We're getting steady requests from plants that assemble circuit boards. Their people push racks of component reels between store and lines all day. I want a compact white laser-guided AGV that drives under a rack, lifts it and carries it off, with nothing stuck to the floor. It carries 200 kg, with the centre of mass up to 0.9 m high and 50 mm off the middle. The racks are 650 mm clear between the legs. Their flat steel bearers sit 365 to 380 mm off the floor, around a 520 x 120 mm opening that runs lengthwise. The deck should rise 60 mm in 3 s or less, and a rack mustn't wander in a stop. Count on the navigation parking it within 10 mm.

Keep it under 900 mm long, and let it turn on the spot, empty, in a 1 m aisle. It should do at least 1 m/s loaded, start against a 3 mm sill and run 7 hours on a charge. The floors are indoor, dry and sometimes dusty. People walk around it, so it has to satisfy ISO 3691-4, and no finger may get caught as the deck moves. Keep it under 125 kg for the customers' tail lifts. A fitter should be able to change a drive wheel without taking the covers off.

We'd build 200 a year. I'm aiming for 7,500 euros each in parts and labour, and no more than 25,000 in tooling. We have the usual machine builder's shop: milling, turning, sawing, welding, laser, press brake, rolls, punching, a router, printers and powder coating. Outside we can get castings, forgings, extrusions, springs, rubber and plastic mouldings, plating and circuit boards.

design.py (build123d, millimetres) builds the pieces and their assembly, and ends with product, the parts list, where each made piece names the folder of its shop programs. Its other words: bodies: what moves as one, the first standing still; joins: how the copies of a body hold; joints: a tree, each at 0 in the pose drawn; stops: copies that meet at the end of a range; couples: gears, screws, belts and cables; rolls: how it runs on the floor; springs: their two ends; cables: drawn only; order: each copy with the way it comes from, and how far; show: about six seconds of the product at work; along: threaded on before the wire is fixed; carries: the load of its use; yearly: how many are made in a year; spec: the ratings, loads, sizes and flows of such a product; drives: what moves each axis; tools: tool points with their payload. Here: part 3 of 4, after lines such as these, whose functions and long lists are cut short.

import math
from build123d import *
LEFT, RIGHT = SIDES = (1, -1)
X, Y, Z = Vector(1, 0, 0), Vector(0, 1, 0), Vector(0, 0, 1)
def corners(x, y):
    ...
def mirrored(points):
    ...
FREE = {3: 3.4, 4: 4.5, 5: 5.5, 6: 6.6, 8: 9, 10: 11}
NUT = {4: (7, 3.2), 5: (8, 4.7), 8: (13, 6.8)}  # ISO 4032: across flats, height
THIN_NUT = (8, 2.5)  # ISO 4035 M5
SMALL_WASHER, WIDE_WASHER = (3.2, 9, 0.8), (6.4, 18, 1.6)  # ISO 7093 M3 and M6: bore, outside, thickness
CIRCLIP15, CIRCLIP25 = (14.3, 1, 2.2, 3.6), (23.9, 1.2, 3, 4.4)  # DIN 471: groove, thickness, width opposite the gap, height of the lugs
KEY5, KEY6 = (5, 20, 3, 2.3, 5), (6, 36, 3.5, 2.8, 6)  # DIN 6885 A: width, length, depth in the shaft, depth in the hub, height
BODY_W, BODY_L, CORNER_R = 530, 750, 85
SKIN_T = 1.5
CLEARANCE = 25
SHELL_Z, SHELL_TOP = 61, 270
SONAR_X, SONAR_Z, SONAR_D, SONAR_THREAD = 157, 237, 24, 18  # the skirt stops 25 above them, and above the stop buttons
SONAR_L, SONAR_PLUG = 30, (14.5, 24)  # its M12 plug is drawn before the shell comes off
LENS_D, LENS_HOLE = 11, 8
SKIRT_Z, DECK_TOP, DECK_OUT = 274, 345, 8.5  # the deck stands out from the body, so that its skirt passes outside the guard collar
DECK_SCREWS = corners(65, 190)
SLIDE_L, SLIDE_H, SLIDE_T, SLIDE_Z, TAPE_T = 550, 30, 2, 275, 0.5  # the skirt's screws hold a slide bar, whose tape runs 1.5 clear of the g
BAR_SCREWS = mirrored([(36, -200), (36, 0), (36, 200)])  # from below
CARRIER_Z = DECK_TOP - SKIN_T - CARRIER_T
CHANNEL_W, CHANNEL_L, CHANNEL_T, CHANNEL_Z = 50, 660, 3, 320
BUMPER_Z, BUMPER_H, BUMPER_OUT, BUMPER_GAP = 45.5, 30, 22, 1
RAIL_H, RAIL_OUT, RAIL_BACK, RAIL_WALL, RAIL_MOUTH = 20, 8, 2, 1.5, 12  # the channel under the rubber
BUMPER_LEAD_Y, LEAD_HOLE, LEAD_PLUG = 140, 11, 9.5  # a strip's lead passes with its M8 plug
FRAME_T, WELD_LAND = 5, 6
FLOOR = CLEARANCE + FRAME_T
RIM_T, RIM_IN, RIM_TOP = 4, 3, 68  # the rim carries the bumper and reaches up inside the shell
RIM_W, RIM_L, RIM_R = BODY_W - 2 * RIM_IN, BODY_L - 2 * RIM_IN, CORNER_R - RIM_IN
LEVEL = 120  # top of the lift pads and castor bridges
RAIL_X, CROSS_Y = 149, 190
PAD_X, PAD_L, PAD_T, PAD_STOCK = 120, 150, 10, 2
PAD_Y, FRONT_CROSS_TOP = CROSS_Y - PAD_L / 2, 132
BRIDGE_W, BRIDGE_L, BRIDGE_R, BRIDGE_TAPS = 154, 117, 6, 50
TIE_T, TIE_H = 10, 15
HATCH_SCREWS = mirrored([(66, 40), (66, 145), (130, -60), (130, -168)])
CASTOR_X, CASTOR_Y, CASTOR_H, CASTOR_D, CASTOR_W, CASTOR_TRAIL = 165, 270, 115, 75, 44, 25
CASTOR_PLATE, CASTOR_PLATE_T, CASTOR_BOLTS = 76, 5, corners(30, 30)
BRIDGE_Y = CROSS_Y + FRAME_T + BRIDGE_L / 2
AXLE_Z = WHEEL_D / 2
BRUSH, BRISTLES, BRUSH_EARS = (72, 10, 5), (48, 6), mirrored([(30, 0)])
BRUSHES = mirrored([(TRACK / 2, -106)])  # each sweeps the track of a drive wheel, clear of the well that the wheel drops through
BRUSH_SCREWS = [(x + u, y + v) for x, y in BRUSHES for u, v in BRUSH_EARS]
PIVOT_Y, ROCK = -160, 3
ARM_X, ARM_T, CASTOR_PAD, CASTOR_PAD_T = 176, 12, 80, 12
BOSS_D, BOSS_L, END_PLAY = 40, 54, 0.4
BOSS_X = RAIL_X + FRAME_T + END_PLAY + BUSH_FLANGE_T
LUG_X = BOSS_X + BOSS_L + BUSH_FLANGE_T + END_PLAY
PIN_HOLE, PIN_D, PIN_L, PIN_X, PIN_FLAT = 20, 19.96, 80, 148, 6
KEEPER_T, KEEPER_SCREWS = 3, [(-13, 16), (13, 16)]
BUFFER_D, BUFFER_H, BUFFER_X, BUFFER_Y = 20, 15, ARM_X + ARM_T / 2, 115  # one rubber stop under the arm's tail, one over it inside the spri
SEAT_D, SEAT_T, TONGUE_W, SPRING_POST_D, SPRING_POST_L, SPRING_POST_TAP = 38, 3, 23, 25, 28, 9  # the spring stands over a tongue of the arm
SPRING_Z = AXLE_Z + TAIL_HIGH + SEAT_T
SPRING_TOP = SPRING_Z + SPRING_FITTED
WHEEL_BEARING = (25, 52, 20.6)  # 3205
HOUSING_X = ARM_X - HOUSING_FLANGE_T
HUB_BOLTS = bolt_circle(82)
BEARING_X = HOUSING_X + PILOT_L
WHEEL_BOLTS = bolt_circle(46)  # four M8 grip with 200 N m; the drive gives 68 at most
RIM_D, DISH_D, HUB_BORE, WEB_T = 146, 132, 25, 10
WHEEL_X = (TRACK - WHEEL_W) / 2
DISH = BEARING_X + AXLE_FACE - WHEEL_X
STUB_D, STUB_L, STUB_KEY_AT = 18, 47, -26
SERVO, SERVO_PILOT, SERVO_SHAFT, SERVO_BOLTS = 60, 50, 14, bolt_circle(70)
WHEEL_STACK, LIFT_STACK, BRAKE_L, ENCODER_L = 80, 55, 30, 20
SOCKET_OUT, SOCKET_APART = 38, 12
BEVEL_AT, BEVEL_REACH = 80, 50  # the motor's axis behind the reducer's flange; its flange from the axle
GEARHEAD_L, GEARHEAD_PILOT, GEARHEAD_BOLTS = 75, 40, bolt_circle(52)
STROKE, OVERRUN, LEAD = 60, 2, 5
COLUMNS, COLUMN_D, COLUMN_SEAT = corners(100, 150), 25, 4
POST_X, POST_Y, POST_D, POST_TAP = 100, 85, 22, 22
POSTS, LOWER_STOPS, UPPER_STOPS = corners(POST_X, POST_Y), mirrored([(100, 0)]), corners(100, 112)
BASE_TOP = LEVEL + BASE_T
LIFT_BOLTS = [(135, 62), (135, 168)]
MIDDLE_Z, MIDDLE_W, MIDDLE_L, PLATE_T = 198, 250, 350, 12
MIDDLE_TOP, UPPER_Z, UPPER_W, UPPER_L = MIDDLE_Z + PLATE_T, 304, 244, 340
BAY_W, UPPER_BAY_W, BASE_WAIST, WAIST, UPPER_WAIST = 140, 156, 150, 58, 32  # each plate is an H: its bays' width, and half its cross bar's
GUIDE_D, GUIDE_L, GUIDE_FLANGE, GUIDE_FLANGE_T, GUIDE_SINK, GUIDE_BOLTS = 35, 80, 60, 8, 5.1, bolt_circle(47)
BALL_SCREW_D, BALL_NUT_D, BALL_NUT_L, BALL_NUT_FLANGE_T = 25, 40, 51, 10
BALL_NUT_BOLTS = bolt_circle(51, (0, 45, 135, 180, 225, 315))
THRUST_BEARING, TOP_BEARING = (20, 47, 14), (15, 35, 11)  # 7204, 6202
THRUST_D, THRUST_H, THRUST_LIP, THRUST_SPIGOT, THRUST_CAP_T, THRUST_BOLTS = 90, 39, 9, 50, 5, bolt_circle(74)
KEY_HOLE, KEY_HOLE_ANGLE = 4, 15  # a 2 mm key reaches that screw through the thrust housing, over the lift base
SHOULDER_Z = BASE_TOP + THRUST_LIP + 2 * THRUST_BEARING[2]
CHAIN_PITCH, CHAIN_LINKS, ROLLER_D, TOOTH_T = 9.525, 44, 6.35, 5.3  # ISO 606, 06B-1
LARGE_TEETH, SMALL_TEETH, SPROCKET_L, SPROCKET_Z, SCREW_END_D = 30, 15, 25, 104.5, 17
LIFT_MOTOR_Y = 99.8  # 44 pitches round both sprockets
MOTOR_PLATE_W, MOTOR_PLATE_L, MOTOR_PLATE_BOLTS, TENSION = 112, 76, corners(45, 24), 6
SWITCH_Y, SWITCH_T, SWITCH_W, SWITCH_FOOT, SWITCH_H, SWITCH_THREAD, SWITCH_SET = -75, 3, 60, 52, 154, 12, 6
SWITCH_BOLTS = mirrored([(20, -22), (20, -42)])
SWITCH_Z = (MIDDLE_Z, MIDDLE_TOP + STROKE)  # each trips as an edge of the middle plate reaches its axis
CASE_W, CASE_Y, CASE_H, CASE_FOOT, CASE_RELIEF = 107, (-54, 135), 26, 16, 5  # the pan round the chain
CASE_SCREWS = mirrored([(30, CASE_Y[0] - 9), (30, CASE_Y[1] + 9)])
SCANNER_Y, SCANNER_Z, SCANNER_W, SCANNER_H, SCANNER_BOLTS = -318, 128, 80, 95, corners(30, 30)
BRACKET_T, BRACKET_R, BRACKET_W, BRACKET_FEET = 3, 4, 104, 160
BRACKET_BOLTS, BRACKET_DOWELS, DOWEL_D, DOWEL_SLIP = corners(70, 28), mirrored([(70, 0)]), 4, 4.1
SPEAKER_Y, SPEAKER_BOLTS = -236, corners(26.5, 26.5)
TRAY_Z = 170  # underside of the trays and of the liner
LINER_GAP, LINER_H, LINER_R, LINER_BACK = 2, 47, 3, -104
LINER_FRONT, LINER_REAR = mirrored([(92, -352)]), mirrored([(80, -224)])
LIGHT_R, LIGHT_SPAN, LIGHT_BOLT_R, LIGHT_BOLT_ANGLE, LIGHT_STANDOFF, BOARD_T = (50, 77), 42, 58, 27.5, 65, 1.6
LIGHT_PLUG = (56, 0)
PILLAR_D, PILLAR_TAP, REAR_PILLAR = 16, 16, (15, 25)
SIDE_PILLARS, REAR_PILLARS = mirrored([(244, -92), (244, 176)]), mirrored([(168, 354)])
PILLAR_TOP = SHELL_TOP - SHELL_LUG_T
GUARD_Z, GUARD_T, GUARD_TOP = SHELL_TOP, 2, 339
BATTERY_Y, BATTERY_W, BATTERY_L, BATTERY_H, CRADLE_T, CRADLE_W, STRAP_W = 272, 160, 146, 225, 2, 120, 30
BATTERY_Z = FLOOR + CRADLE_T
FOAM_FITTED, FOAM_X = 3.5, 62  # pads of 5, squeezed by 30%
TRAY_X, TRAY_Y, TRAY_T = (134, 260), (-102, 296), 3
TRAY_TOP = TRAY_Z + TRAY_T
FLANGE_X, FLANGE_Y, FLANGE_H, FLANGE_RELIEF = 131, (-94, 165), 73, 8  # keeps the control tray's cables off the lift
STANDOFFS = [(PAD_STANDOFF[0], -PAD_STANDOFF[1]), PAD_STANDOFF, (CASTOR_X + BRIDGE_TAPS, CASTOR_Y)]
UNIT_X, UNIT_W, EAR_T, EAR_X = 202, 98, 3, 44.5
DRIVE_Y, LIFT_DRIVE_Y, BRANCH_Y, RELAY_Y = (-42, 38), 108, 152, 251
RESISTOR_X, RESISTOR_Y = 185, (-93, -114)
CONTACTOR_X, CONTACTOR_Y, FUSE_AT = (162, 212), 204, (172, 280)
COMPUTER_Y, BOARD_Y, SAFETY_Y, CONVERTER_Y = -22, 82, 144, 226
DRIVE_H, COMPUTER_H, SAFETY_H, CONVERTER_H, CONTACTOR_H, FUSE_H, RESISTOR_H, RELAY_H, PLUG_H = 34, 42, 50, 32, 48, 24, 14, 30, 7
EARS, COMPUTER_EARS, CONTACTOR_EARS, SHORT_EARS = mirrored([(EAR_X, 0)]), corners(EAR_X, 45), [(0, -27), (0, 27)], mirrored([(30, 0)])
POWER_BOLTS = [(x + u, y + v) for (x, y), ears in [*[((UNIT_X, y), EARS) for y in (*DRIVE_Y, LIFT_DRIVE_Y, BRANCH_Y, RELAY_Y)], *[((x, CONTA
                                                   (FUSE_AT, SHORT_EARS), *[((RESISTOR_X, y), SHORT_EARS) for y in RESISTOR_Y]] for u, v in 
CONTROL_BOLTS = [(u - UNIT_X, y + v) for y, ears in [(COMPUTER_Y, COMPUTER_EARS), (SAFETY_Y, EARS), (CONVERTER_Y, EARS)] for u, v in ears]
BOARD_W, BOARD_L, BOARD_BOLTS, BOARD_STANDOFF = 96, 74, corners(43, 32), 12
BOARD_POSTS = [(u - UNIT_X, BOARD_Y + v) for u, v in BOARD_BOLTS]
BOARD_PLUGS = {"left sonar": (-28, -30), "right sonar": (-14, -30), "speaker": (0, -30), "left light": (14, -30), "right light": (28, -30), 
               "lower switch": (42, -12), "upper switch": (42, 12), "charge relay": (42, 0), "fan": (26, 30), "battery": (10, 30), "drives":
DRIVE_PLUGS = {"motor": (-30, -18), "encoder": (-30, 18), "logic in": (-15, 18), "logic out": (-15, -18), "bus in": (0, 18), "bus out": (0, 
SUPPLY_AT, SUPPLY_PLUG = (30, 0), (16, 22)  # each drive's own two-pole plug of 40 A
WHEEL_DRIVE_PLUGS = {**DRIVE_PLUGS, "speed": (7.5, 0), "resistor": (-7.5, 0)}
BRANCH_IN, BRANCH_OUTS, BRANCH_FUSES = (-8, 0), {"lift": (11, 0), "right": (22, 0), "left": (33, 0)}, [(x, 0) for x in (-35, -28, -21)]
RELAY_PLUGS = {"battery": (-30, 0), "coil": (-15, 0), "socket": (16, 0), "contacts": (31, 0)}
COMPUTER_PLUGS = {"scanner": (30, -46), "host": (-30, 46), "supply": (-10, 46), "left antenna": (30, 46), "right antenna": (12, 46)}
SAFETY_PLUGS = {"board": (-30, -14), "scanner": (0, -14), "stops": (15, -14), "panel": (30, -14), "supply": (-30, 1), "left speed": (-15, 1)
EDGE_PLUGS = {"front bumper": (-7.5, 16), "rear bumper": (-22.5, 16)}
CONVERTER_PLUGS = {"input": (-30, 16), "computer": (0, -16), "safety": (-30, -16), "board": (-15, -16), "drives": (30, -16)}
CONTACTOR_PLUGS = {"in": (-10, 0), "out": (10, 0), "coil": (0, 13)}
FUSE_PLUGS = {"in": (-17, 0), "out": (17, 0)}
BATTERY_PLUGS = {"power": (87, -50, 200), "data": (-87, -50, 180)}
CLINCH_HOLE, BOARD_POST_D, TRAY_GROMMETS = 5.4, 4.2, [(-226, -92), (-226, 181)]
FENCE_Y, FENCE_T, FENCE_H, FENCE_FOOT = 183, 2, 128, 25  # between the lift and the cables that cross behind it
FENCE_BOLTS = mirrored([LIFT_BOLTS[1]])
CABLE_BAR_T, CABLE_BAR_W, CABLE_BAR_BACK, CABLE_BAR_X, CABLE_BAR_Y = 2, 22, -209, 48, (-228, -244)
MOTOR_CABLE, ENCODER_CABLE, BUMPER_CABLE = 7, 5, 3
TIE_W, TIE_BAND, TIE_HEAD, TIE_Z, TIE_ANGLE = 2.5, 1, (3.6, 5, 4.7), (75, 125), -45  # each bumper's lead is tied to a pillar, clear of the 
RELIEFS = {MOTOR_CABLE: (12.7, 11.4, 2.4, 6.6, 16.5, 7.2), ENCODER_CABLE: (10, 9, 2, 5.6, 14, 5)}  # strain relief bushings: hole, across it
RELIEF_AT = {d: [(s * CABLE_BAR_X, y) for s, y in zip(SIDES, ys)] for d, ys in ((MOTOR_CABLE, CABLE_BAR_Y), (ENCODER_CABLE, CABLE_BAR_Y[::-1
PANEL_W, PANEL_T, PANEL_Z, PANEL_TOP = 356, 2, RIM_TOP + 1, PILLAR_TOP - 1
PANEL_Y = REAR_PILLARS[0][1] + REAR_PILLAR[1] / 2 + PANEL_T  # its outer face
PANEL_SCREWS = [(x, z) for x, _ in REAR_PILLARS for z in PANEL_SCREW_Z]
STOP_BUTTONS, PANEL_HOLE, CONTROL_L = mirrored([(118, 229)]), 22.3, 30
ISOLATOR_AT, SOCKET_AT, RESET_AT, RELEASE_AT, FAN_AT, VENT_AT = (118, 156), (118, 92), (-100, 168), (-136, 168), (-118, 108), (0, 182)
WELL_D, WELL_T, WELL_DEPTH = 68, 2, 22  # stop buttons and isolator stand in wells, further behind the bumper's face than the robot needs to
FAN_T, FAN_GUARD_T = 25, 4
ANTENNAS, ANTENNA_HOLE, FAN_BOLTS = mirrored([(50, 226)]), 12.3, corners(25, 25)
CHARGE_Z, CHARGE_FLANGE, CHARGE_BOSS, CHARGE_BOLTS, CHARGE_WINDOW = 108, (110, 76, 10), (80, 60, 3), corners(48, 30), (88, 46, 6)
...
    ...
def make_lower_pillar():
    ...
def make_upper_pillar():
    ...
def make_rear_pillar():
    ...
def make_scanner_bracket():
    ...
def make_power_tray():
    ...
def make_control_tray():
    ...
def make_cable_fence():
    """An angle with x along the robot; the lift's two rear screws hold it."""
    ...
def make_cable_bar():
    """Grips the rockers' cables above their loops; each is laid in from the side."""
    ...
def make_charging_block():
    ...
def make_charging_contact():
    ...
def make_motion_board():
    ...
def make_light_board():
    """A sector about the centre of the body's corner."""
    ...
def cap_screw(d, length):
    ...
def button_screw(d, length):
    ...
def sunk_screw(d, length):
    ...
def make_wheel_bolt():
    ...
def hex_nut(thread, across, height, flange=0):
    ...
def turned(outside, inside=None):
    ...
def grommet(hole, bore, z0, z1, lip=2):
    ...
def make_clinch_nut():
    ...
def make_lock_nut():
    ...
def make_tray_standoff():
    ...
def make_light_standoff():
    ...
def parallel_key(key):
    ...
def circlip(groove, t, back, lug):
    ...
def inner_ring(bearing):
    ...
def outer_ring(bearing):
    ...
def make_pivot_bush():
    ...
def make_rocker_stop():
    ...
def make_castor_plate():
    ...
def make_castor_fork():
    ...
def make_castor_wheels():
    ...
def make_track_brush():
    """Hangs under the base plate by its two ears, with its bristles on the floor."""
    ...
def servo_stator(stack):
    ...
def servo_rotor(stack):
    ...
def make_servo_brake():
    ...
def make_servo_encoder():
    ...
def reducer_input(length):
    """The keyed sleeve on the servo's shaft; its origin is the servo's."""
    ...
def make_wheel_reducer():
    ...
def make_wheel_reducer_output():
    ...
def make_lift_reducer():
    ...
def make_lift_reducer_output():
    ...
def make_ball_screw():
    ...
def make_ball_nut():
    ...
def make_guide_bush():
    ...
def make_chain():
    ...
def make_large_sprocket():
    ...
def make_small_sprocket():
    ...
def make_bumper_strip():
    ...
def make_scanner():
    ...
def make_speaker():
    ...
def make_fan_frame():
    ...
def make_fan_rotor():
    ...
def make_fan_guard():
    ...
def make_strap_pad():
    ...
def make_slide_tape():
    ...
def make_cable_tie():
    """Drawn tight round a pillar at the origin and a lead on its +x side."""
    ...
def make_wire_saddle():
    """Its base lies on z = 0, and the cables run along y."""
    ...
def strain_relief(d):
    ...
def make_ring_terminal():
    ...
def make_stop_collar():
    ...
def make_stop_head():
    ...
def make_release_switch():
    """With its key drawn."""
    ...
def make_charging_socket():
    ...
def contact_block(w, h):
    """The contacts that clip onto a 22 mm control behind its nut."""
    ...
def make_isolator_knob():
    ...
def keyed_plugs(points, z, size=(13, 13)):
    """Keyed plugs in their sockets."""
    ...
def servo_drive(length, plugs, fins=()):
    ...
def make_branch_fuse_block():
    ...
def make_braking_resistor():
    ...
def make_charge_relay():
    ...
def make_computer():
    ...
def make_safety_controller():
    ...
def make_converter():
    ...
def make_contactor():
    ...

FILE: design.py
def make_fuse_block():
    with BuildPart() as block:
        extrude(rounded(70, 26, 3), EAR_T)
        extrude(rounded(50, 26, 3), FUSE_H)
        extrude(keyed_plugs(list(FUSE_PLUGS.values()), FUSE_H), PLUG_H)
        bores(FREE[4], EAR_T, [(x, y, EAR_T) for x, y in SHORT_EARS])
    return block.part


def make_battery():
    with BuildPart() as battery:
        extrude(rounded(BATTERY_W, BATTERY_L, 4), BATTERY_H)
        chamfer(battery.edges().group_by(Axis.Z)[0] + battery.edges().group_by(Axis.Z)[-1], 2)
        for y in (-42, 42):  # grips
            extrude(Pos(0, y) * rounded(100, 26, 8, BATTERY_H), -22, mode=Mode.SUBTRACT)
        with Locations(*[(x - math.copysign(PLUG_H, x), y, z) for x, y, z in BATTERY_PLUGS.values()]):
            Box(2 * PLUG_H, 18, 18)
    return battery.part


# ---- Where the copies stand

def outward(side, x, y=0):
    """On the height of the axles, with z pointing out of that side."""
    return frame((side * x, y, AXLE_Z), X * side, Z * -side)


def on_edge(side, x, t, y, z):
    """A plate that stands along the robot with its inner face at x."""
    return frame((x if side == LEFT else -x - t, y, z), X)


def on_top(points, z, x=0, y=0):
    return [Pos(x + u, y + v, z) for u, v in points]


def below(points, z, x=0, y=0):
    return [frame((x + u, y + v, z), -Z) for u, v in points]


def on_rear(x, z, out=0):
    return frame((x, PANEL_Y + out, z), Y)


def behind(place, depth=SKIN_T):
    """Where the nut of a panel part bears."""
    return place * Pos(0, 0, -depth) * Rot(180, 0, 0)


def keyed(place, key, shaft, at):
    return place * frame((shaft / 2 - key[2], 0, at), X, Z)


REDUCERS = [outward(s, HOUSING_X) for s in SIDES]
AXLES = [outward(s, BEARING_X) for s in SIDES]
WHEELS = [outward(s, WHEEL_X) for s in SIDES]
WHEEL_SERVOS = [frame((s * (HOUSING_X - BEVEL_AT), -BEVEL_REACH, AXLE_Z), Y, X * -s) for s in SIDES]
CASTORS = corners(CASTOR_X, CASTOR_Y)
FRONT_CASTORS, REAR_CASTORS = CASTORS[::2], CASTORS[1::2]
SPINDLE = Pos(0, 0, SHOULDER_Z) * Rot(0, 0, 90)
GEARHEAD = Pos(0, LIFT_MOTOR_Y, BASE_TOP + FRAME_T) * Rot(0, 0, 90)
LIFT_SERVO = frame((0, LIFT_MOTOR_Y, BASE_TOP + FRAME_T + GEARHEAD_L), -Z, Y)
SPROCKETS = [Pos(0, y, SPROCKET_Z) * Rot(0, 0, 90) for y in (0, LIFT_MOTOR_Y)]
LOWER_STOP, UPPER_STOP = MIDDLE_Z - OVERRUN, MIDDLE_TOP + STROKE + OVERRUN
SWITCHES = [frame((0, SWITCH_Y, z), Y) for z in SWITCH_Z]
SONARS = [frame((s * SONAR_X, -BODY_L / 2, SONAR_Z), -Y) for s in SIDES]
STOPS, AERIALS = [on_rear(*at, -WELL_DEPTH) for at in STOP_BUTTONS], [on_rear(*at) for at in ANTENNAS]
ISOLATOR, FAN, CHARGER = on_rear(*ISOLATOR_AT, -WELL_DEPTH), behind(on_rear(*FAN_AT), PANEL_T), on_rear(0, CHARGE_Z, CHARGE_FLANGE[2])
RESET, RELEASE, SOCKET = [on_rear(*at) for at in (RESET_AT, RELEASE_AT, SOCKET_AT)]
STOP_BRACKETS = [Pos(s * (RAIL_X + FRAME_T), BUFFER_Y) * half for s, half in zip(SIDES, HALVES)]
SHELL_LUGS = [Pos(x, y, PILLAR_TOP) * Rot(0, 0, 0 if x > 0 else 180) for x, y in SIDE_PILLARS] + [Pos(x, y, PILLAR_TOP) * Rot(0, 0, 90) for x, y in REAR_PILLARS]
CONTACT_STUDS = [behind(CHARGER * Pos(x, y), CHARGE_FLANGE[2]) for x, _ in CONTACT_BOLTS for y in CONTACT_Y]
TERMINALS = [at * Pos(0, 0, THIN_NUT[1]) for at in CONTACT_STUDS[:2]]
SLIDES = [frame((s * (BODY_W / 2 + DECK_OUT - SKIN_T - SLIDE_T), 0, SLIDE_Z), X * s, Y * s) for s in SIDES]
LEAD_PILLARS = [Pos(p) * Rot(0, 0, TIE_ANGLE) for p in SIDE_PILLARS[2:]]
SADDLES = [*[frame((s * 104, FENCE_Y, 240), Y, Z) for s in SIDES], *[frame((-FLANGE_X - TRAY_T, y, 218), -X, Z) for y in (-80, 30)]]
CABLE_BAR_Z, GUARD_FACE = TRAY_Z + SKIN_T, GUARD_Z + GUARD_T
LIGHT_Z, BOARD_Z = FLOOR + LIGHT_STANDOFF, TRAY_Z + BOARD_STANDOFF

if __name__ == "__main__":
    rail, lug, tie, lift_pad, bridge, rocker_stop = make_rail(), make_pivot_lug(), make_pivot_tie(), make_lift_pad(), make_castor_bridge(), make_rocker_stop()
    arm, boss, castor_pad, pivot_bush, pivot_pin, keeper = make_rocker_arm(), make_rocker_boss(), make_castor_pad(), make_pivot_bush(), make_pivot_pin(), make_keeper_plate()
    rim, well, deck_nut, deck_boss, slide_bar, slide_tape = make_rim(), make_control_well(), make_deck_nut(), make_deck_boss(), make_slide_bar(), make_slide_tape()
    strap_pad, saddle, terminal, brush, reliefs = make_strap_pad(), make_wire_saddle(), make_ring_terminal(), make_track_brush(), {d: strain_relief(d) for d in RELIEFS}
    housing, axle, hub, tyre, wheel_bolt, axle_clip = make_hub_housing(), make_axle(), make_wheel_hub(), make_tyre(), make_wheel_bolt(), circlip(*CIRCLIP25)
    wheel_inner, wheel_outer, thrust_inner, thrust_outer = inner_ring(WHEEL_BEARING), outer_ring(WHEEL_BEARING), inner_ring(THRUST_BEARING), outer_ring(THRUST_BEARING)
    reducer, reducer_in, reducer_out = make_wheel_reducer(), reducer_input(52), make_wheel_reducer_output()

    stator, rotor, brake, encoder = servo_stator(WHEEL_STACK), servo_rotor(WHEEL_STACK), make_servo_brake(), make_servo_encoder()
    castor_plate, castor_fork, castor_wheels = make_castor_plate(), make_castor_fork(), make_castor_wheels()
    column, post, guide_bush, channel = make_column(), make_post(), make_guide_bush(), make_carrier_channel()
    key5, key6 = parallel_key(KEY5), parallel_key(KEY6)
    stop_bracket, spring_seat, spring_post, spring = make_stop_bracket(), make_spring_seat(), make_spring_post(), make_rocker_spring()
    lower_pillar, upper_pillar, rear_pillar, shell_lug = make_lower_pillar(), make_upper_pillar(), make_rear_pillar(), make_shell_lug()
    bumper_channel, bumper_strip, light_board, contact = make_bumper_channel(), make_bumper_strip(), make_light_board(), make_charging_contact()
    drive, resistor, contactor = servo_drive(76, WHEEL_DRIVE_PLUGS, (-31, 31)), make_braking_resistor(), make_contactor()
    clinch_nut, tray_standoff, light_standoff = make_clinch_nut(), make_tray_standoff(), make_light_standoff()
    stop_collar, stop_head, stop_contacts, ring_nut = make_stop_collar(), make_stop_head(), contact_block(20, 38), hex_nut(22, 26, 6)
    sonar = turned([(SONAR_PLUG[0], -SONAR_L - SONAR_PLUG[1]), (SONAR_PLUG[0], -SONAR_L), (SONAR_THREAD, -SONAR_L), (SONAR_THREAD, 0), (SONAR_D, 0), (SONAR_D, 1.5), (SONAR_D - 3, 3), (16, 3), (15, 2)])
    sonar_nut = hex_nut(SONAR_THREAD, 24, 4)
    switch, thin_nut = turned([(SWITCH_THREAD, -32), (SWITCH_THREAD, -SWITCH_Y - WAIST - 1.5)]), hex_nut(SWITCH_THREAD, 17, 4)
    antenna = turned([(12, -10), (12, 0), (40, 0), (40, 10), (34, 14)])
    lens = turned([(LENS_HOLE - 0.1, -SKIN_T), (LENS_HOLE - 0.1, 0), (LENS_D, 0), (LENS_D, 0.6), (7, 2)])  # ends flush inside, and so passes the liner
    dowel, stud = turned([(3.2, 0), (DOWEL_D, 0.4), (DOWEL_D, 9.6), (3.2, 10)]), {d: turned([(d, -25), (d, 0)]) for d in (5, 6)}
    lead_grommet, tray_grommet, cable_tie = grommet(LEAD_HOLE, 3.5, -RIM_T, RAIL_BACK, 1), grommet(LEAD_HOLE, 3.5, -TRAY_T, 0), make_cable_tie()
    board_post, end_washer, small_washer, wide_washer = sleeve(3, BOARD_POST_D, BOARD_STANDOFF), sleeve(5.3, 25, 1.5), sleeve(*SMALL_WASHER), sleeve(*WIDE_WASHER)
    nut, stud_nut, flange_nut = {d: hex_nut(d, *NUT[d]) for d in NUT}, hex_nut(5, *THIN_NUT), hex_nut(8, 13, 8, 17.9)
    cap = {size: cap_screw(*size) for size in [(3, 6), (4, 8), (4, 10), (5, 8), (5, 12), (5, 16), (6, 10), (6, 16), (6, 30), (6, 55), (8, 16), (8, 20), (8, 25), (8, 35), (8, 65), (10, 20), (10, 30)]}
    button = {size: button_screw(*size) for size in [(3, 4), (4, 6), (4, 10), (4, 12), (4, 35), (5, 8), (5, 10), (5, 12), (6, 12), (6, 16), (6, 20), (10, 30)]}
    sunk = {size: sunk_screw(*size) for size in [(5, 12), (6, 12), (8, 25)]}

    assembly = Compound(children=[
        Pos(0, 0, CLEARANCE) * make_base_plate(),  # Base plate-1
        *[Pos(0, 0, FLOOR) * half * rim for half in HALVES],  # Rim
        Pos(0, 0, CLEARANCE - SKIN_T) * make_hatch_cover(),  # Hatch cover-1
        *[at * button[4, 6] for at in below(HATCH_SCREWS, CLEARANCE - SKIN_T)],  # Hatch screw
        *[at * brush for at in on_top(BRUSHES, CLEARANCE)],  # Track brush
        *[at * button[4, 10] for at in below(BRUSH_SCREWS, CLEARANCE - BRUSH[2])],  # Track brush screw
        *[on_edge(s, RAIL_X, FRAME_T, 0, FLOOR) * rail for s in SIDES],  # Rail
        frame((0, -CROSS_Y, FLOOR), -Y) * make_front_cross_member(),  # Front cross member-1
        frame((0, CROSS_Y + FRAME_T, FLOOR), -Y) * make_rear_cross_member(),  # Rear cross member-1
        *[on_edge(s, LUG_X, FRAME_T, PIVOT_Y, AXLE_Z) * lug for s in SIDES],  # Pivot lug
        *[frame((s * (LUG_X + RAIL_X + FRAME_T) / 2, PIVOT_Y + TIE_T, FLOOR), -Y) * tie for s in SIDES],  # Pivot tie
        *[Pos(0, s * PAD_Y, LEVEL - PAD_T) * half * lift_pad for half in HALVES for s in (-1, 1)],  # Lift pad
        *[Pos(s * CASTOR_X, BRIDGE_Y, FLOOR) * bridge for s in SIDES],  # Castor bridge
        Pos(0, BATTERY_Y, FLOOR) * Rot(0, 0, 90) * make_battery_tray(),  # Battery tray-1
        *[at * stop_bracket for at in STOP_BRACKETS],  # Stop bracket
        *[at * hole * cap[6, 10] for at in STOP_BRACKETS for hole in STOP_BRACKET_HOLES],  # Stop bracket screw
        *[at * spring_post for at in on_top(BUFFERS, SPRING_TOP - SPRING_POST_L)],  # Spring post
        *[at * SPRING_POST_SCREW * button[5, 12] for at in STOP_BRACKETS],  # Spring post screw
        *[at * rocker_stop for at in on_top(BUFFERS, FLOOR) + below(BUFFERS, SPRING_TOP - SPRING_POST_L)],  # Rocker stop
        *[at * spring for at in on_top(BUFFERS, SPRING_Z)],  # Rocker spring

        *[on_edge(s, ARM_X, ARM_T, PIVOT_Y, AXLE_Z) * arm for s in SIDES],  # Rocker arm
        *[outward(s, BOSS_X, PIVOT_Y) * boss for s in SIDES],  # Rocker boss
        *[at * castor_pad for at in on_top(FRONT_CASTORS, CASTOR_H)],  # Castor pad
        *[at * spring_seat for at in on_top(BUFFERS, SPRING_Z - SEAT_T)],  # Spring seat
        *[frame((s * x, PIVOT_Y, AXLE_Z), X * s * way) * pivot_bush for s in SIDES for x, way in ((BOSS_X, -1), (BOSS_X + BOSS_L, 1))],  # Pivot bush
        *[frame((s * PIN_X, PIVOT_Y, AXLE_Z), X * s, Z) * pivot_pin for s in SIDES],  # Pivot pin
        *[on_edge(s, LUG_X + FRAME_T, KEEPER_T, PIVOT_Y, AXLE_Z) * keeper for s in SIDES],  # Keeper plate
        *[frame((s * (LUG_X + FRAME_T + KEEPER_T), PIVOT_Y + u, AXLE_Z + v), X * s) * cap[5, 8] for s in SIDES for u, v in KEEPER_SCREWS],  # Keeper screw
        *[at * housing for at in REDUCERS],  # Hub housing
        *[at * wheel_inner for at in AXLES],  # Wheel bearing inner
        *[at * wheel_outer for at in AXLES],  # Wheel bearing outer
        *[at * axle for at in AXLES],  # Axle
        *[behind(at, 0) * axle_clip for at in AXLES],  # Axle circlip
        *[keyed(at, KEY6, STUB_D, STUB_KEY_AT) * key6 for at in AXLES],  # Drive key
        *[at * hub for at in WHEELS],  # Wheel hub
        *[at * tyre for at in WHEELS],  # Tyre
        *[at * Pos(*p, DISH + WEB_T) * wheel_bolt for at in WHEELS for p in WHEEL_BOLTS],  # Wheel bolt
        *[at * reducer for at in REDUCERS],  # Wheel reducer
        *[at * reducer_out for at in REDUCERS],  # Wheel reducer output
        *[at * reducer_in for at in WHEEL_SERVOS],  # Wheel reducer input
        *[outward(s, ARM_X + ARM_T) * Pos(p) * cap[6, 30] for s in SIDES for p in HUB_BOLTS],  # Hub screw
        *[at * stator for at in WHEEL_SERVOS],  # Wheel servo stator
        *[at * rotor for at in WHEEL_SERVOS],  # Wheel servo rotor
        *[at * Pos(0, 0, -WHEEL_STACK) * brake for at in WHEEL_SERVOS],  # Wheel servo brake
        *[at * Pos(0, 0, -WHEEL_STACK - BRAKE_L) * encoder for at in WHEEL_SERVOS],  # Wheel servo encoder
        *[behind(at * Pos(p), 8) * cap[5, 16] for at in [*WHEEL_SERVOS, LIFT_SERVO] for p in SERVO_BOLTS],  # Servo screw

        *[at * castor_plate for at in on_top(CASTORS, 0)],  # Castor plate
        *[at * castor_fork for at in on_top(CASTORS, 0)],  # Castor fork
        *[frame((x, y + CASTOR_TRAIL, CASTOR_D / 2), X) * castor_wheels for x, y in CASTORS],  # Castor wheels
        *[at * cap[8, 16] for castor in FRONT_CASTORS for at in below(CASTOR_BOLTS, CASTOR_H - CASTOR_PLATE_T, *castor)],  # Front castor screw
        *[at * cap[8, 20] for castor in REAR_CASTORS for at in below(CASTOR_BOLTS, CASTOR_H - CASTOR_PLATE_T, *castor)],  # Rear castor screw
        *[at * flange_nut for castor in REAR_CASTORS for at in on_top(CASTOR_BOLTS, LEVEL, *castor)],  # Castor nut

        Pos(0, 0, LEVEL) * make_lift_base(),  # Lift base-1
        Pos(0, 0, BASE_TOP) * Rot(0, 0, 90) * make_cable_fence(),  # Cable fence-1
        *[Pos(*p, BASE_TOP + FENCE_T * (p in FENCE_BOLTS)) * cap[8, 25] for bolt in LIFT_BOLTS for p in corners(*bolt)],  # Lift screw
        Pos(0, 0, BASE_TOP) * make_thrust_housing(),  # Thrust housing-1
        *[Pos(0, 0, SHOULDER_Z - k * THRUST_BEARING[2]) * thrust_inner for k in (2, 1)],  # Thrust bearing inner
        *[Pos(0, 0, SHOULDER_Z - k * THRUST_BEARING[2]) * thrust_outer for k in (2, 1)],  # Thrust bearing outer
        Pos(0, 0, BASE_TOP + THRUST_H) * make_thrust_cap(),  # Thrust cap-1
        *[at * cap[6, 55] for at in on_top(THRUST_BOLTS, BASE_TOP + THRUST_H + THRUST_CAP_T)],  # Thrust screw
        SPINDLE * make_ball_screw(),  # Ball screw-1
        Rot(0, 0, KEY_HOLE_ANGLE) * frame((0, 0, BASE_TOP + THRUST_LIP), -Z) * make_lock_nut(),  # Lock nut-1
        Pos(0, 0, MIDDLE_Z) * make_ball_nut(),  # Ball nut-1
        *[at * button[6, 20] for at in below(BALL_NUT_BOLTS, MIDDLE_Z - BALL_NUT_FLANGE_T)],  # Ball nut screw
        Pos(0, 0, MIDDLE_Z) * make_middle_plate(),  # Middle plate-1
        *[at * guide_bush for at in on_top(COLUMNS, MIDDLE_TOP)],  # Guide bush
        *[at * cap[5, 12] for guide in COLUMNS for at in on_top(GUIDE_BOLTS, MIDDLE_TOP + GUIDE_FLANGE_T - GUIDE_SINK, *guide)],  # Guide bush screw
        *[at * post for at in on_top(POSTS, MIDDLE_TOP)],  # Post
        *[at * cap[10, 30] for at in below(POSTS, MIDDLE_Z)],  # Post screw
        *[at * column for at in on_top(COLUMNS, BASE_TOP - COLUMN_SEAT)],  # Column
        *[at * button[10, 30] for at in below(COLUMNS, LEVEL)],  # Lower column screw
        Pos(0, 0, UPPER_Z) * make_upper_plate(),  # Upper plate-1
        *[at * sunk[8, 25] for at in on_top(COLUMNS, UPPER_Z + PLATE_T)],  # Upper column screw
        Pos(0, 0, UPPER_Z) * inner_ring(TOP_BEARING),  # Top bearing inner-1
        Pos(0, 0, UPPER_Z) * outer_ring(TOP_BEARING),  # Top bearing outer-1
        Pos(0, 0, UPPER_Z + TOP_BEARING[2]) * circlip(*CIRCLIP15),  # Circlip-1
        *[at * cap[8, 65] for at in on_top(LOWER_STOPS, LOWER_STOP - 8)],  # Lower stop screw
        *[at * cap[8, 35] for at in below(UPPER_STOPS, UPPER_STOP + 8)],  # Upper stop screw
        *[at * nut[8] for at in on_top(LOWER_STOPS, BASE_TOP) + below(UPPER_STOPS, UPPER_Z)],  # Stop nut
        Pos(0, LIFT_MOTOR_Y, BASE_TOP) * make_motor_plate(),  # Motor plate-1
        *[at * cap[6, 16] for at in on_top(MOTOR_PLATE_BOLTS, BASE_TOP + FRAME_T, 0, LIFT_MOTOR_Y)],  # Motor plate screw
        GEARHEAD * make_lift_reducer(),  # Lift reducer-1
        GEARHEAD * make_lift_reducer_output(),  # Lift reducer output-1
        LIFT_SERVO * reducer_input(32.9),  # Lift reducer input-1
        *[at * sunk[5, 12] for at in below(GEARHEAD_BOLTS, BASE_TOP, 0, LIFT_MOTOR_Y)],  # Reducer screw
        LIFT_SERVO * servo_stator(LIFT_STACK),  # Lift servo stator-1
        LIFT_SERVO * servo_rotor(LIFT_STACK),  # Lift servo rotor-1
        LIFT_SERVO * Pos(0, 0, -LIFT_STACK) * brake,  # Lift servo brake-1
        LIFT_SERVO * Pos(0, 0, -LIFT_STACK - BRAKE_L) * encoder,  # Lift servo encoder-1
        SPROCKETS[0] * make_large_sprocket(),  # Large sprocket-1
        SPROCKETS[1] * make_small_sprocket(),  # Small sprocket-1
        *[keyed(at, KEY5, d, SPROCKET_L / 2) * key5 for at, d in zip(SPROCKETS, (SCREW_END_D, SERVO_SHAFT))],  # Sprocket key
        *[behind(at, 0) * end_washer for at in SPROCKETS],  # Sprocket washer
        *[behind(at, 1.5) * cap[5, 12] for at in SPROCKETS],  # Sprocket screw
        SPROCKETS[0] * Pos(0, 0, TOOTH_T / 2) * make_chain(),  # Chain-1
        Pos(0, 0, LEVEL - CASE_H) * Rot(0, 0, 90) * make_chain_case(),  # Chain case-1
        *[at * cap[4, 8] for at in below(CASE_SCREWS, LEVEL - SKIN_T)],  # Chain case screw
        Pos(0, SWITCH_Y, BASE_TOP) * Rot(0, 0, 90) * make_switch_bracket(),  # Switch bracket-1
        *[at * cap[5, 12] for at in on_top(SWITCH_BOLTS, BASE_TOP + SWITCH_T, 0, SWITCH_Y)],  # Switch bracket screw
        *[at * switch for at in SWITCHES],  # Lift switch
        *[side * thin_nut for at in SWITCHES for side in (at, behind(at, SWITCH_T))],  # Lift switch nut

        Pos(0, 0, CARRIER_Z) * make_carrier_plate(),  # Carrier plate-1
        *[Pos(s * POST_X, 0, CHANNEL_Z) * channel for s in SIDES],  # Carrier channel
        *[at * cap[10, 20] for at in on_top(POSTS, CHANNEL_Z + CHANNEL_T)],  # Carrier screw
        Pos(0, 0, DECK_TOP - SKIN_T) * make_grip_bar(),  # Grip bar-1
        Pos(0, 0, DECK_TOP - SKIN_T) * Rot(0, 0, 90) * make_grip_pad(),  # Grip pad-1
        *[at * cap[4, 8] for at in below(BAR_SCREWS, CARRIER_Z)],  # Grip bar screw
        Pos(0, 0, DECK_TOP - SKIN_T) * make_deck_top(),  # Deck top-1
        Pos(0, 0, DECK_TOP) * make_deck_facing(),  # Deck facing-1
        Pos(0, 0, SKIRT_Z) * make_deck_skirt(),  # Deck skirt-1
        *[at * deck_boss for at in on_top(DECK_SCREWS, CARRIER_Z)],  # Deck boss
        *[at * deck_nut for at in below(DECK_SCREWS, CARRIER_Z)],  # Deck nut
        *[at * sunk[6, 12] for at in on_top(DECK_SCREWS, DECK_TOP)],  # Deck screw
        *[at * slide_bar for at in SLIDES],  # Slide bar
        *[at * slide_tape for at in SLIDES],  # Slide tape
        *[at * small_washer for at in SKIRT_PLACES],  # Skirt washer
        *[at * Pos(0, 0, SMALL_WASHER[2]) * button[3, 4] for at in SKIRT_PLACES],  # Skirt screw

        Pos(0, SPEAKER_Y, FLOOR) * make_speaker(),  # Speaker-1
        *[at * cap[3, 6] for at in on_top(SPEAKER_BOLTS, FLOOR + 2, 0, SPEAKER_Y)],  # Speaker screw
        Pos(0, SCANNER_Y, FLOOR) * make_scanner_bracket(),  # Scanner bracket-1
        *[at * dowel for at in on_top(BRACKET_DOWELS, CLEARANCE, 0, SCANNER_Y)],  # Dowel
        *[at * cap[4, 8] for at in on_top(BRACKET_BOLTS, FLOOR + BRACKET_T, 0, SCANNER_Y)],  # Scanner bracket screw
        Pos(0, SCANNER_Y, SCANNER_Z) * make_scanner(),  # Scanner-1
        Pos(31, SCANNER_Y - 29, SCANNER_Z + 52) * turned([(9, 0), (9, 2), (6, 4)]),  # Scanner lamp-1
        *[at * cap[4, 10] for at in below(SCANNER_BOLTS, SCANNER_Z - BRACKET_T, 0, SCANNER_Y)],  # Scanner screw
        *[at * light_standoff for at in on_top(LIGHT_POSTS, FLOOR)],  # Light standoff
        *[at * button[4, 12] for at in below(LIGHT_POSTS, CLEARANCE)],  # Light standoff screw
        *[Pos(0, 0, LIGHT_Z) * at * light_board for at in LIGHT_BOARDS],  # Light board
        *[at * cap[4, 8] for at in on_top(LIGHT_POSTS, LIGHT_Z + BOARD_T)],  # Light board screw
        *[at * lower_pillar for at in on_top(LOWER_PILLARS, FLOOR)],  # Lower pillar
        *[at * rear_pillar for at in on_top(REAR_PILLARS, FLOOR)],  # Rear pillar
        *[at * button[6, 16] for at in below(LOWER_PILLARS + REAR_PILLARS, CLEARANCE)],  # Pillar screw
        *[at * stud[6] for at in on_top(SIDE_PILLARS, TRAY_TOP + 11)],  # Pillar stud
        *[at * upper_pillar for at in on_top(SIDE_PILLARS, TRAY_TOP)],  # Upper pillar
        Pos(0, 0, TRAY_Z) * make_liner_floor(),  # Liner floor-1
        Pos(0, 0, TRAY_Z + SKIN_T + LINER_H / 2) * Rot(-90, 0, 0) * make_liner_wall(),  # Liner wall-1
        Pos(0, 0, TRAY_Z + SKIN_T + LINER_H) * make_liner_roof(),  # Liner roof-1
        Pos(0, 0, CABLE_BAR_Z) * make_cable_bar(),  # Cable bar-1
        *[at * button[6, 12] for at in on_top(LINER_FRONT, CABLE_BAR_Z) + on_top(LINER_REAR, CABLE_BAR_Z + CABLE_BAR_T)],  # Liner screw
        *[at * reliefs[MOTOR_CABLE] for at in on_top(RELIEF_AT[MOTOR_CABLE], CABLE_BAR_Z + CABLE_BAR_T)],  # Motor cable relief
        *[at * reliefs[ENCODER_CABLE] for at in on_top(RELIEF_AT[ENCODER_CABLE], CABLE_BAR_Z + CABLE_BAR_T)],  # Encoder cable relief
        *[at * saddle for at in SADDLES],  # Wire saddle
        *[Pos(0, 0, z) * at * cable_tie for at in LEAD_PILLARS for z in TIE_Z],  # Cable tie

        Pos(0, BATTERY_Y, BATTERY_Z) * make_battery(),  # Battery-1
        Pos(0, CASTOR_Y, LEVEL) * make_battery_strap(),  # Battery strap-1
        *[Pos(s * FOAM_X, CASTOR_Y, LEVEL + STRAP_H) * strap_pad for s in SIDES],  # Strap pad
        *[at * button[5, 8] for at in on_top(mirrored([(CASTOR_X - BRIDGE_TAPS, CASTOR_Y)]), LEVEL + CRADLE_T)],  # Strap screw
        *[at * tray_standoff for at in on_top(mirrored(STANDOFFS), LEVEL)],  # Tray standoff
        Pos(0, 0, TRAY_Z) * make_power_tray(),  # Power tray-1
        Pos(0, 0, TRAY_Z) * make_control_tray(),  # Control tray-1
        *[at * button[5, 10] for at in on_top(mirrored(STANDOFFS), TRAY_TOP)],  # Tray screw
        *[at * clinch_nut for at in below(POWER_BOLTS + CONTROL_BOLTS, TRAY_Z)],  # Clinch nut
        *[at * cap[4, 8] for at in on_top(POWER_BOLTS + CONTROL_BOLTS, TRAY_TOP + EAR_T)],  # Unit screw
        *[Pos(UNIT_X, y, TRAY_TOP) * drive for y in DRIVE_Y],  # Servo drive
        Pos(UNIT_X, LIFT_DRIVE_Y, TRAY_TOP) * servo_drive(56, DRIVE_PLUGS),  # Lift drive-1
        *[Pos(RESISTOR_X, y, TRAY_TOP) * resistor for y in RESISTOR_Y],  # Braking resistor
        Pos(UNIT_X, BRANCH_Y, TRAY_TOP) * make_branch_fuse_block(),  # Branch fuse block-1
        Pos(UNIT_X, RELAY_Y, TRAY_TOP) * make_charge_relay(),  # Charge relay-1
        *[Pos(x, CONTACTOR_Y, TRAY_TOP) * contactor for x in CONTACTOR_X],  # Contactor
        Pos(*FUSE_AT, TRAY_TOP) * make_fuse_block(),  # Fuse block-1
        Pos(-UNIT_X, COMPUTER_Y, TRAY_TOP) * make_computer(),  # Computer-1
        Pos(-UNIT_X, SAFETY_Y, TRAY_TOP) * make_safety_controller(),  # Safety controller-1
        Pos(-UNIT_X, CONVERTER_Y, TRAY_TOP) * make_converter(),  # Converter-1
        *[at * tray_grommet for at in on_top(TRAY_GROMMETS, TRAY_TOP)],  # Tray grommet
        *[at * board_post for at in on_top(BOARD_POSTS, TRAY_Z)],  # Board post
        Pos(-UNIT_X, BOARD_Y, BOARD_Z) * make_motion_board(),  # Motion board-1
        *[at * cap[3, 6] for at in on_top(BOARD_POSTS, BOARD_Z + BOARD_T)],  # Board screw

        *[at * bumper_channel for at in BUMPER_HALVES],  # Bumper channel
        *[half * at * Pos(0, 0, RAIL_BACK) * button[4, 6] for half in BUMPER_HALVES for at in BUMPER_SCREWS],  # Bumper screw
        *[frame((-RIM_W / 2, s * BUMPER_LEAD_Y, BUMPER_Z), -X) * lead_grommet for s in (-1, 1)],  # Lead grommet
        *[at * bumper_strip for at in BUMPER_HALVES],  # Bumper strip
        Pos(0, 0, SHELL_Z) * make_shell(),  # Shell-1
        *[at * shell_lug for at in SHELL_LUGS],  # Shell lug
        *[at * lens for at in LENSES],  # Lens
        *[at * sonar for at in SONARS],  # Sonar
        *[behind(at) * sonar_nut for at in SONARS],  # Sonar nut
        frame((0, PANEL_Y, 0), -Y) * make_rear_panel(),  # Rear panel-1
        *[on_rear(*at) * button[5, 10] for at in PANEL_SCREWS],  # Panel screw
        *[at * well for at in [*STOPS, ISOLATOR]],  # Control well
        *[at * stop_collar for at in STOPS],  # Stop button collar
        *[at * stop_head for at in STOPS],  # Stop button head
        *[at * stop_contacts for at in STOPS],  # Stop button contacts
        ISOLATOR * make_isolator_knob(),  # Isolator knob-1
        ISOLATOR * contact_block(48, 48),  # Isolator contacts-1
        RESET * turned([(22, -CONTROL_L), (22, 0), (25, 0), (25, 2.2), (17, 2.2), (17, 2.5)]),  # Reset button-1
        RELEASE * make_release_switch(),  # Release switch-1
        SOCKET * make_charging_socket(),  # Charging socket-1
        *[at * ring_nut for at in [*[behind(control, WELL_T) for control in [*STOPS, ISOLATOR]], *[behind(control, PANEL_T) for control in (RESET, RELEASE, SOCKET)]]],  # Panel nut
        *[at * antenna for at in AERIALS],  # Antenna
        *[behind(at, PANEL_T) * thin_nut for at in AERIALS],  # Antenna nut
        FAN * make_fan_frame(),  # Fan frame-1
        FAN * make_fan_rotor(),  # Fan rotor-1
        FAN * Pos(0, 0, FAN_T) * make_fan_guard(),  # Fan guard-1
        *[on_rear(*FAN_AT) * Pos(p) * button[4, 35] for p in FAN_BOLTS],  # Fan screw
        *[FAN * Pos(*p, FAN_T + FAN_GUARD_T) * nut[4] for p in FAN_BOLTS],  # Fan nut
        CHARGER * make_charging_block(),  # Charging block-1
        *[CHARGER * Pos(0, y) * contact for y in CONTACT_Y],  # Charging contact
        *[at * Pos(0, 0, 10) * stud[5] for at in CONTACT_STUDS],  # Contact stud
        *[at * stud_nut for at in CONTACT_STUDS],  # Contact nut

        *[at * terminal for at in TERMINALS],  # Ring terminal
        *[at * Pos(0, 0, THIN_NUT[1] + TERMINAL_T * (k < len(TERMINALS))) * nut[5] for k, at in enumerate(CONTACT_STUDS)],  # Terminal nut
        *[behind(CHARGER * Pos(p), CHARGE_FLANGE[2] + PANEL_T) * button[4, 10] for p in CHARGE_BOLTS],  # Charging block screw
        Pos(0, 0, GUARD_Z) * make_guard_cover(),  # Guard cover-1
        Pos(0, 0, GUARD_FACE) * make_guard_collar(),  # Guard collar-1
        *[at * wide_washer for at in on_top(SIDE_PILLARS + REAR_PILLARS, GUARD_FACE)],  # Shell washer
        *[at * button[6, 16] for at in on_top(SIDE_PILLARS + REAR_PILLARS, GUARD_FACE + WIDE_WASHER[2])],  # Shell screw
    ])


# ---- Harness

def plugs(places, x, y, z):
    return {name: Vector(x + u, y + v, z) for name, (u, v) in places.items()}


def down_to(plug):
    return dict(x=plug.X, y=plug.Y), plug


def corner_points(way):
    """A way's steps are points, or the coordinates that change."""
    points = []
    for step in way:
        points.append(Vector(*[step.get(axis, old) for axis, old in zip("xyz", points[-1])]) if isinstance(step, dict) else Vector(step))
    return points


def cable(d, finish, *way, on="frame"):
    """Straight runs and round bends; the first end is fast to the body on."""
    points = corner_points(way)
    heads = [(b - a).normalized() for a, b in zip(points, points[1:])]
    through = [(points[0], heads[0])]
    for corner, a, b in zip(points[1:], heads, heads[1:]):
        back = CABLE_BEND * d * math.tan(math.radians(a.get_angle(b)) / 2)
        through += [(corner - a * back, a), (corner + b * back, b)]
    through.append((points[-1], heads[-1]))
    return {"d": d, "finish": finish, "through": [["frame" if k else on, list(at), list(head)] for k, (at, head) in enumerate(through)]}


def power_pair(*way, d=4.5):
    """Plus and minus side by side: 6 mm2 each, or 2.5 mm2 with a d of 3.5."""
    points, wires, apart = corner_points(way), [], Vector(1, 1, 1) * (d + 0.1) / 2
    for finish, shift in (("red rubber", apart), (SHEATH, -apart)):
        moved = [p + shift for p in points]
        for end, inner in ((0, 1), (-1, -2)):
            head = (points[inner] - points[end]).normalized()
            moved[end] -= head * shift.dot(head)
        wires.append(cable(d, finish, *moved))
    return wires


def servo_leads(servo, stack):
    """Where the power cable and the encoder cable leave a servo's sockets."""
    depth = stack + BRAKE_L + ENCODER_L / 2
    if servo is LIFT_SERVO:
        return [(servo * Pos(SOCKET_OUT + 8, s * SOCKET_APART, z)).position for s, z in ((1, 16 - stack), (-1, -depth))]
    return [(servo * Pos(SOCKET_OUT, s * SOCKET_APART, z - 8)).position for s, z in ((1, 16 - stack), (-1, -depth))]


CABLE_BEND = 3.1  # diameters
SHEATH, MOTOR_SHEATH, ENCODER_SHEATH, SIGNAL_SHEATH, SAFETY_SHEATH = "black rubber", "orange rubber", "green rubber", "grey rubber", "yellow rubber"
CROSSING, LANE = FENCE_Y + 6, 3.2  # cables cross between the trays behind the fence, the thin ones side by side
DRIVE_TOP = TRAY_TOP + DRIVE_H + PLUG_H
LEFT_DRIVE, RIGHT_DRIVE = [plugs({**WHEEL_DRIVE_PLUGS, "supply": SUPPLY_AT}, UNIT_X, y, DRIVE_TOP) for y in DRIVE_Y]
LIFT_DRIVE = plugs({**DRIVE_PLUGS, "supply": SUPPLY_AT}, UNIT_X, LIFT_DRIVE_Y, DRIVE_TOP)
DRIVE_CHAIN = [(LIFT_DRIVE, RIGHT_DRIVE), (RIGHT_DRIVE, LEFT_DRIVE)]
RESISTORS = [Vector(RESISTOR_X, y, TRAY_TOP + RESISTOR_H + PLUG_H) for y in RESISTOR_Y]
BRANCH = plugs({"in": BRANCH_IN, **BRANCH_OUTS}, UNIT_X, BRANCH_Y, TRAY_TOP + FUSE_H + PLUG_H)
RELAY = plugs(RELAY_PLUGS, UNIT_X, RELAY_Y, TRAY_TOP + RELAY_H + PLUG_H)
K1, K2 = [plugs(CONTACTOR_PLUGS, x, CONTACTOR_Y, TRAY_TOP + CONTACTOR_H + PLUG_H) for x in CONTACTOR_X]
FUSE = plugs(FUSE_PLUGS, *FUSE_AT, TRAY_TOP + FUSE_H + PLUG_H)
COMPUTER = plugs(COMPUTER_PLUGS, -UNIT_X, COMPUTER_Y, TRAY_TOP + COMPUTER_H + PLUG_H)
SAFETY = plugs({**SAFETY_PLUGS, **EDGE_PLUGS}, -UNIT_X, SAFETY_Y, TRAY_TOP + SAFETY_H + PLUG_H)
CONVERTER = plugs(CONVERTER_PLUGS, -UNIT_X, CONVERTER_Y, TRAY_TOP + CONVERTER_H + PLUG_H)
BOARD = plugs(BOARD_PLUGS, -UNIT_X, BOARD_Y, BOARD_Z + BOARD_T)
BATTERY = {name: Vector(at) + (0, BATTERY_Y, BATTERY_Z) for name, at in BATTERY_PLUGS.items()}
LIGHTS = [(Pos(0, 0, LIGHT_Z + BOARD_T) * board * Pos(LIGHT_PLUG)).position for board in LIGHT_BOARDS]
(LEFT_MOTOR, LEFT_ENCODER), (RIGHT_MOTOR, RIGHT_ENCODER) = [servo_leads(servo, WHEEL_STACK) for servo in WHEEL_SERVOS]
LIFT_MOTOR, LIFT_ENCODER = servo_leads(LIFT_SERVO, LIFT_STACK)
ISOLATOR_BLOCK = (ISOLATOR * Pos(0, 0, -33)).position
STOP_BLOCKS = [(at * Pos(0, 0, -33)).position for at in STOPS]
RESET_END, RELEASE_END, SOCKET_END = [(at * Pos(0, 0, -CONTROL_L)).position for at in (RESET, RELEASE, SOCKET)]
FAN_LEAD = (FAN * Pos(0, 30, FAN_T / 2)).position
CONTACT_LUGS = [(at * Pos(TERMINAL_END, 0, TERMINAL_D / 2)).position for at in TERMINALS]
BUMPER_LEADS = [Vector(-RIM_W / 2 - RAIL_OUT + RAIL_WALL + 2, s * BUMPER_LEAD_Y, BUMPER_Z) for s in (-1, 1)]
TIED_LEADS = [(at * Pos((PILLAR_D + BUMPER_CABLE) / 2, 0)).position for at in LEAD_PILLARS]
SONAR_ENDS, AERIAL_ENDS, SWITCH_ENDS = [[(at * Pos(0, 0, -depth)).position for at in places] for places, depth in ((SONARS, SONAR_L + SONAR_PLUG[1]), (AERIALS, 10), (SWITCHES, 32))]
SCANNER_PLUGS = [Vector(x, SCANNER_Y + SCANNER_W / 2, SCANNER_Z + 22) for x in (-10, 10)]

# Rails
#   48 V, 40 A: battery, 40 A fuse, isolator, then contactors K1 and K2 in series to the branch fuse block, on red and black 6 mm2
#     From there each drive has a fuse and a pair of 2.5 mm2 of its own: 20 A for a wheel, which draws 10 A at 400 W, and 10 A for the lift, which draws 5
#   48 V, 10 A: charging contacts and charging socket, through the charge relay's 15 A fuse to the isolator's load side, on red and black 6 mm2
#     The contacts are dead until the motion board closes the relay at the dock; the socket, behind a diode, feeds a robot whose battery is flat
#   48 V, 4 A: from the isolator, ahead of the contactors, to the converter's own fuse, on 6 mm2 as far as that
#   24 V, 6 A: converter to computer, safety controller, motion board and the drives' logic, so that encoders, brakes and bus stay alive in every stop
#   5 V and 3.3 V, 0.5 A: regulators on the motion board
# Drivers and inputs
#   Left and right motor, each with its brake: the front and middle drive (12 A, 36 A peak); lift motor and brake: the lift drive (6 A, 9 A peak); orange 4 x 1 + 2 x 0.25 mm2
#   Their encoders: the same drives, green screened cable; the drives hang on the motion board's CAN bus, grey cable
#   Braking resistors: one on each wheel drive's own chopper, black cable; they take the 234 J of a loaded stop when the battery is full, and what the lowered load gives back
#   Stop buttons in series, both bumper strips, reset button, release switch and the scanner's field outputs: the safety controller, yellow cable
#   Every stop: the safety controller has the drives ramp down at 1.2 m/s2 and watches the ramp, then drops their two torque-off inputs, and the brakes close at rest
#   Coils and mirror contacts of K1 and K2: one output and input each of the safety controller; they open after the ramp, for a stop button or a bumper only
#   Speed and direction: each wheel drive passes its encoder's tracks to the safety controller, which also reads both lift switches through the motion board's plug
#     From these it selects the scanner's field (travel, travel with a rack, or entering a rack at 0.3 m/s) over four cores of the scanner's yellow cable
#     The travel fields allow for a dusty floor of friction 0.3, on which a laden stop from 1.25 m/s takes up to 0.75 m
#     The robot leaves a rack forward. It reverses only onto its dock, held to 0.1 m/s, and so stops in 9 mm of the strip's 17
#   Pushing by hand: the key of the release switch opens the wheel brakes, through the safety controller, with the torque off and the speed held under 0.3 m/s
#   Scanner: 24 V through its yellow cable, data to the computer by blue Ethernet cable; antennas: the computer, black coaxial cable
#   Lift switches, sonars, light boards, speaker, fan, charge relay, the battery's BMS and the computer's RS-232 port: the motion board, grey cable
#     Its plugs are JST PH for the 24 V loads, the sensors and the safety controller, VH for the supply, ZH for RS-232, and XH of 2, 3 and 4 pins for speaker, CAN and BMS
cables = [
    *power_pair(BATTERY["power"], dict(x=110), dict(y=FUSE["in"].Y), *down_to(FUSE["in"])),
    *power_pair(FUSE["out"], dict(z=228), dict(y=ISOLATOR_BLOCK.Y), dict(z=ISOLATOR_BLOCK.Z + 11), ISOLATOR_BLOCK + (24, 0, 11)),
    *power_pair(ISOLATOR_BLOCK + (24, 0, -11), dict(x=204), dict(z=250), dict(y=236), dict(x=K1["in"].X), *down_to(K1["in"])),
    *power_pair(K1["out"], dict(z=247), *down_to(K2["in"])),
    *power_pair(K2["out"], dict(z=258), dict(x=BRANCH["in"].X), *down_to(BRANCH["in"])),
    *[wire for name, z, drive in (("lift", 229, LIFT_DRIVE), ("right", 239, RIGHT_DRIVE), ("left", 249, LEFT_DRIVE)) for wire in power_pair(BRANCH[name], dict(z=z), *down_to(drive["supply"]), d=3.5)],
    *[cable(4, SHEATH, drive["resistor"], dict(z=z), *down_to(end)) for drive, z, end in zip((LEFT_DRIVE, RIGHT_DRIVE), (228, 236), RESISTORS)],

    *power_pair(ISOLATOR_BLOCK + (10, -14, -11), dict(y=RELAY_Y), dict(z=228), *down_to(RELAY["battery"])),
    *power_pair(SOCKET_END, dict(y=322), dict(x=RELAY["socket"].X), dict(z=232), *down_to(RELAY["socket"])),
    *[cable(4.5, finish, lug, dict(x=70), dict(x=96, y=334, z=z), dict(x=RELAY["contacts"].X + aside), dict(z=232), *down_to(RELAY["contacts"] + (aside, 0, 0)))
      for lug, finish, z, aside in zip(CONTACT_LUGS, ("red rubber", SHEATH), (123, 112), (-2.5, 2.5))],
    cable(3, SIGNAL_SHEATH, BOARD["charge relay"], dict(z=228.5), dict(x=-140), dict(y=CROSSING + 2 * LANE), dict(x=RELAY["coil"].X), *down_to(RELAY["coil"])),

    *power_pair(ISOLATOR_BLOCK + (-14, -14, -4), dict(y=CROSSING + 4), dict(x=-112), dict(y=CONVERTER["input"].Y), dict(z=244), *down_to(CONVERTER["input"])),
    cable(4, SHEATH, CONVERTER["safety"], dict(z=244), *down_to(SAFETY["supply"])),
    cable(4, SHEATH, CONVERTER["board"], dict(z=258), dict(y=125), *down_to(BOARD["supply"])),
    cable(4, SHEATH, CONVERTER["computer"], dict(z=263), *down_to(COMPUTER["supply"])),
    cable(4, SHEATH, CONVERTER["drives"], dict(z=234), dict(x=-140, y=CROSSING), dict(x=LIFT_DRIVE["logic in"].X), *down_to(LIFT_DRIVE["logic in"])),
    *[cable(4, SHEATH, a["logic out"], dict(z=228), *down_to(b["logic in"])) for a, b in DRIVE_CHAIN],

    cable(MOTOR_CABLE, MOTOR_SHEATH, LEFT_MOTOR, dict(y=CABLE_BAR_Y[0]), dict(z=236), dict(x=LEFT_DRIVE["motor"].X), *down_to(LEFT_DRIVE["motor"]), on="left rocker"),
    cable(ENCODER_CABLE, ENCODER_SHEATH, LEFT_ENCODER, dict(y=CABLE_BAR_Y[1]), dict(z=244), dict(x=LEFT_DRIVE["encoder"].X), *down_to(LEFT_DRIVE["encoder"]), on="left rocker"),
    cable(MOTOR_CABLE, MOTOR_SHEATH, RIGHT_MOTOR, dict(y=CABLE_BAR_Y[1]), dict(z=252), dict(x=RIGHT_DRIVE["motor"].X), *down_to(RIGHT_DRIVE["motor"]), on="right rocker"),
    cable(ENCODER_CABLE, ENCODER_SHEATH, RIGHT_ENCODER, dict(y=CABLE_BAR_Y[0]), dict(z=260), dict(x=RIGHT_DRIVE["encoder"].X), *down_to(RIGHT_DRIVE["encoder"]), on="right rocker"),
    cable(MOTOR_CABLE, MOTOR_SHEATH, LIFT_MOTOR, dict(y=CROSSING), dict(x=LIFT_DRIVE["motor"].X), *down_to(LIFT_DRIVE["motor"])),
    cable(ENCODER_CABLE, ENCODER_SHEATH, LIFT_ENCODER, dict(y=CROSSING), dict(z=247), dict(x=LIFT_DRIVE["encoder"].X), *down_to(LIFT_DRIVE["encoder"])),
    cable(3, SIGNAL_SHEATH, BOARD["drives"], dict(z=225), dict(x=-146), dict(y=CROSSING - LANE), dict(x=UNIT_X), *down_to(LIFT_DRIVE["bus in"])),
    *[cable(3, SIGNAL_SHEATH, a["bus out"], dict(z=226), *down_to(b["bus in"])) for a, b in DRIVE_CHAIN],

    *[cable(3, SAFETY_SHEATH, start, dict(z=240), dict(y=CROSSING + aside), dict(x=end.X), *down_to(end)) for start, end, aside in (
        (SAFETY["contactors"] - (LANE, 0, 0), K1["coil"], LANE), (SAFETY["contactors"], K2["coil"], 0), (SAFETY["drives"], LIFT_DRIVE["safety in"], -LANE))],
    *[cable(3, SAFETY_SHEATH, a["safety out"], dict(z=226), *down_to(b["safety in"])) for a, b in DRIVE_CHAIN],
    *[cable(3, ENCODER_SHEATH, SAFETY[name], dict(z=z), dict(y=CROSSING + 2 * LANE), dict(x=end.X), *down_to(end))
      for name, z, end in (("left speed", 248, LEFT_DRIVE["speed"]), ("right speed", 244, RIGHT_DRIVE["speed"]))],
    cable(3, SAFETY_SHEATH, SAFETY["stops"], dict(z=258), dict(y=STOP_BLOCKS[1].Y), *down_to(STOP_BLOCKS[1] + (0, 0, 19))),
    cable(3, SAFETY_SHEATH, STOP_BLOCKS[1] + (10, 0, 10), dict(x=-92), dict(z=260), dict(x=92), dict(z=STOP_BLOCKS[0].Z + 10), STOP_BLOCKS[0] + (-10, 0, 10)),
    cable(3, SAFETY_SHEATH, SAFETY["panel"], dict(z=253), dict(y=324), dict(z=RELEASE_END.Z + 4), dict(x=RELEASE_END.X), dict(y=RELEASE_END.Y)),
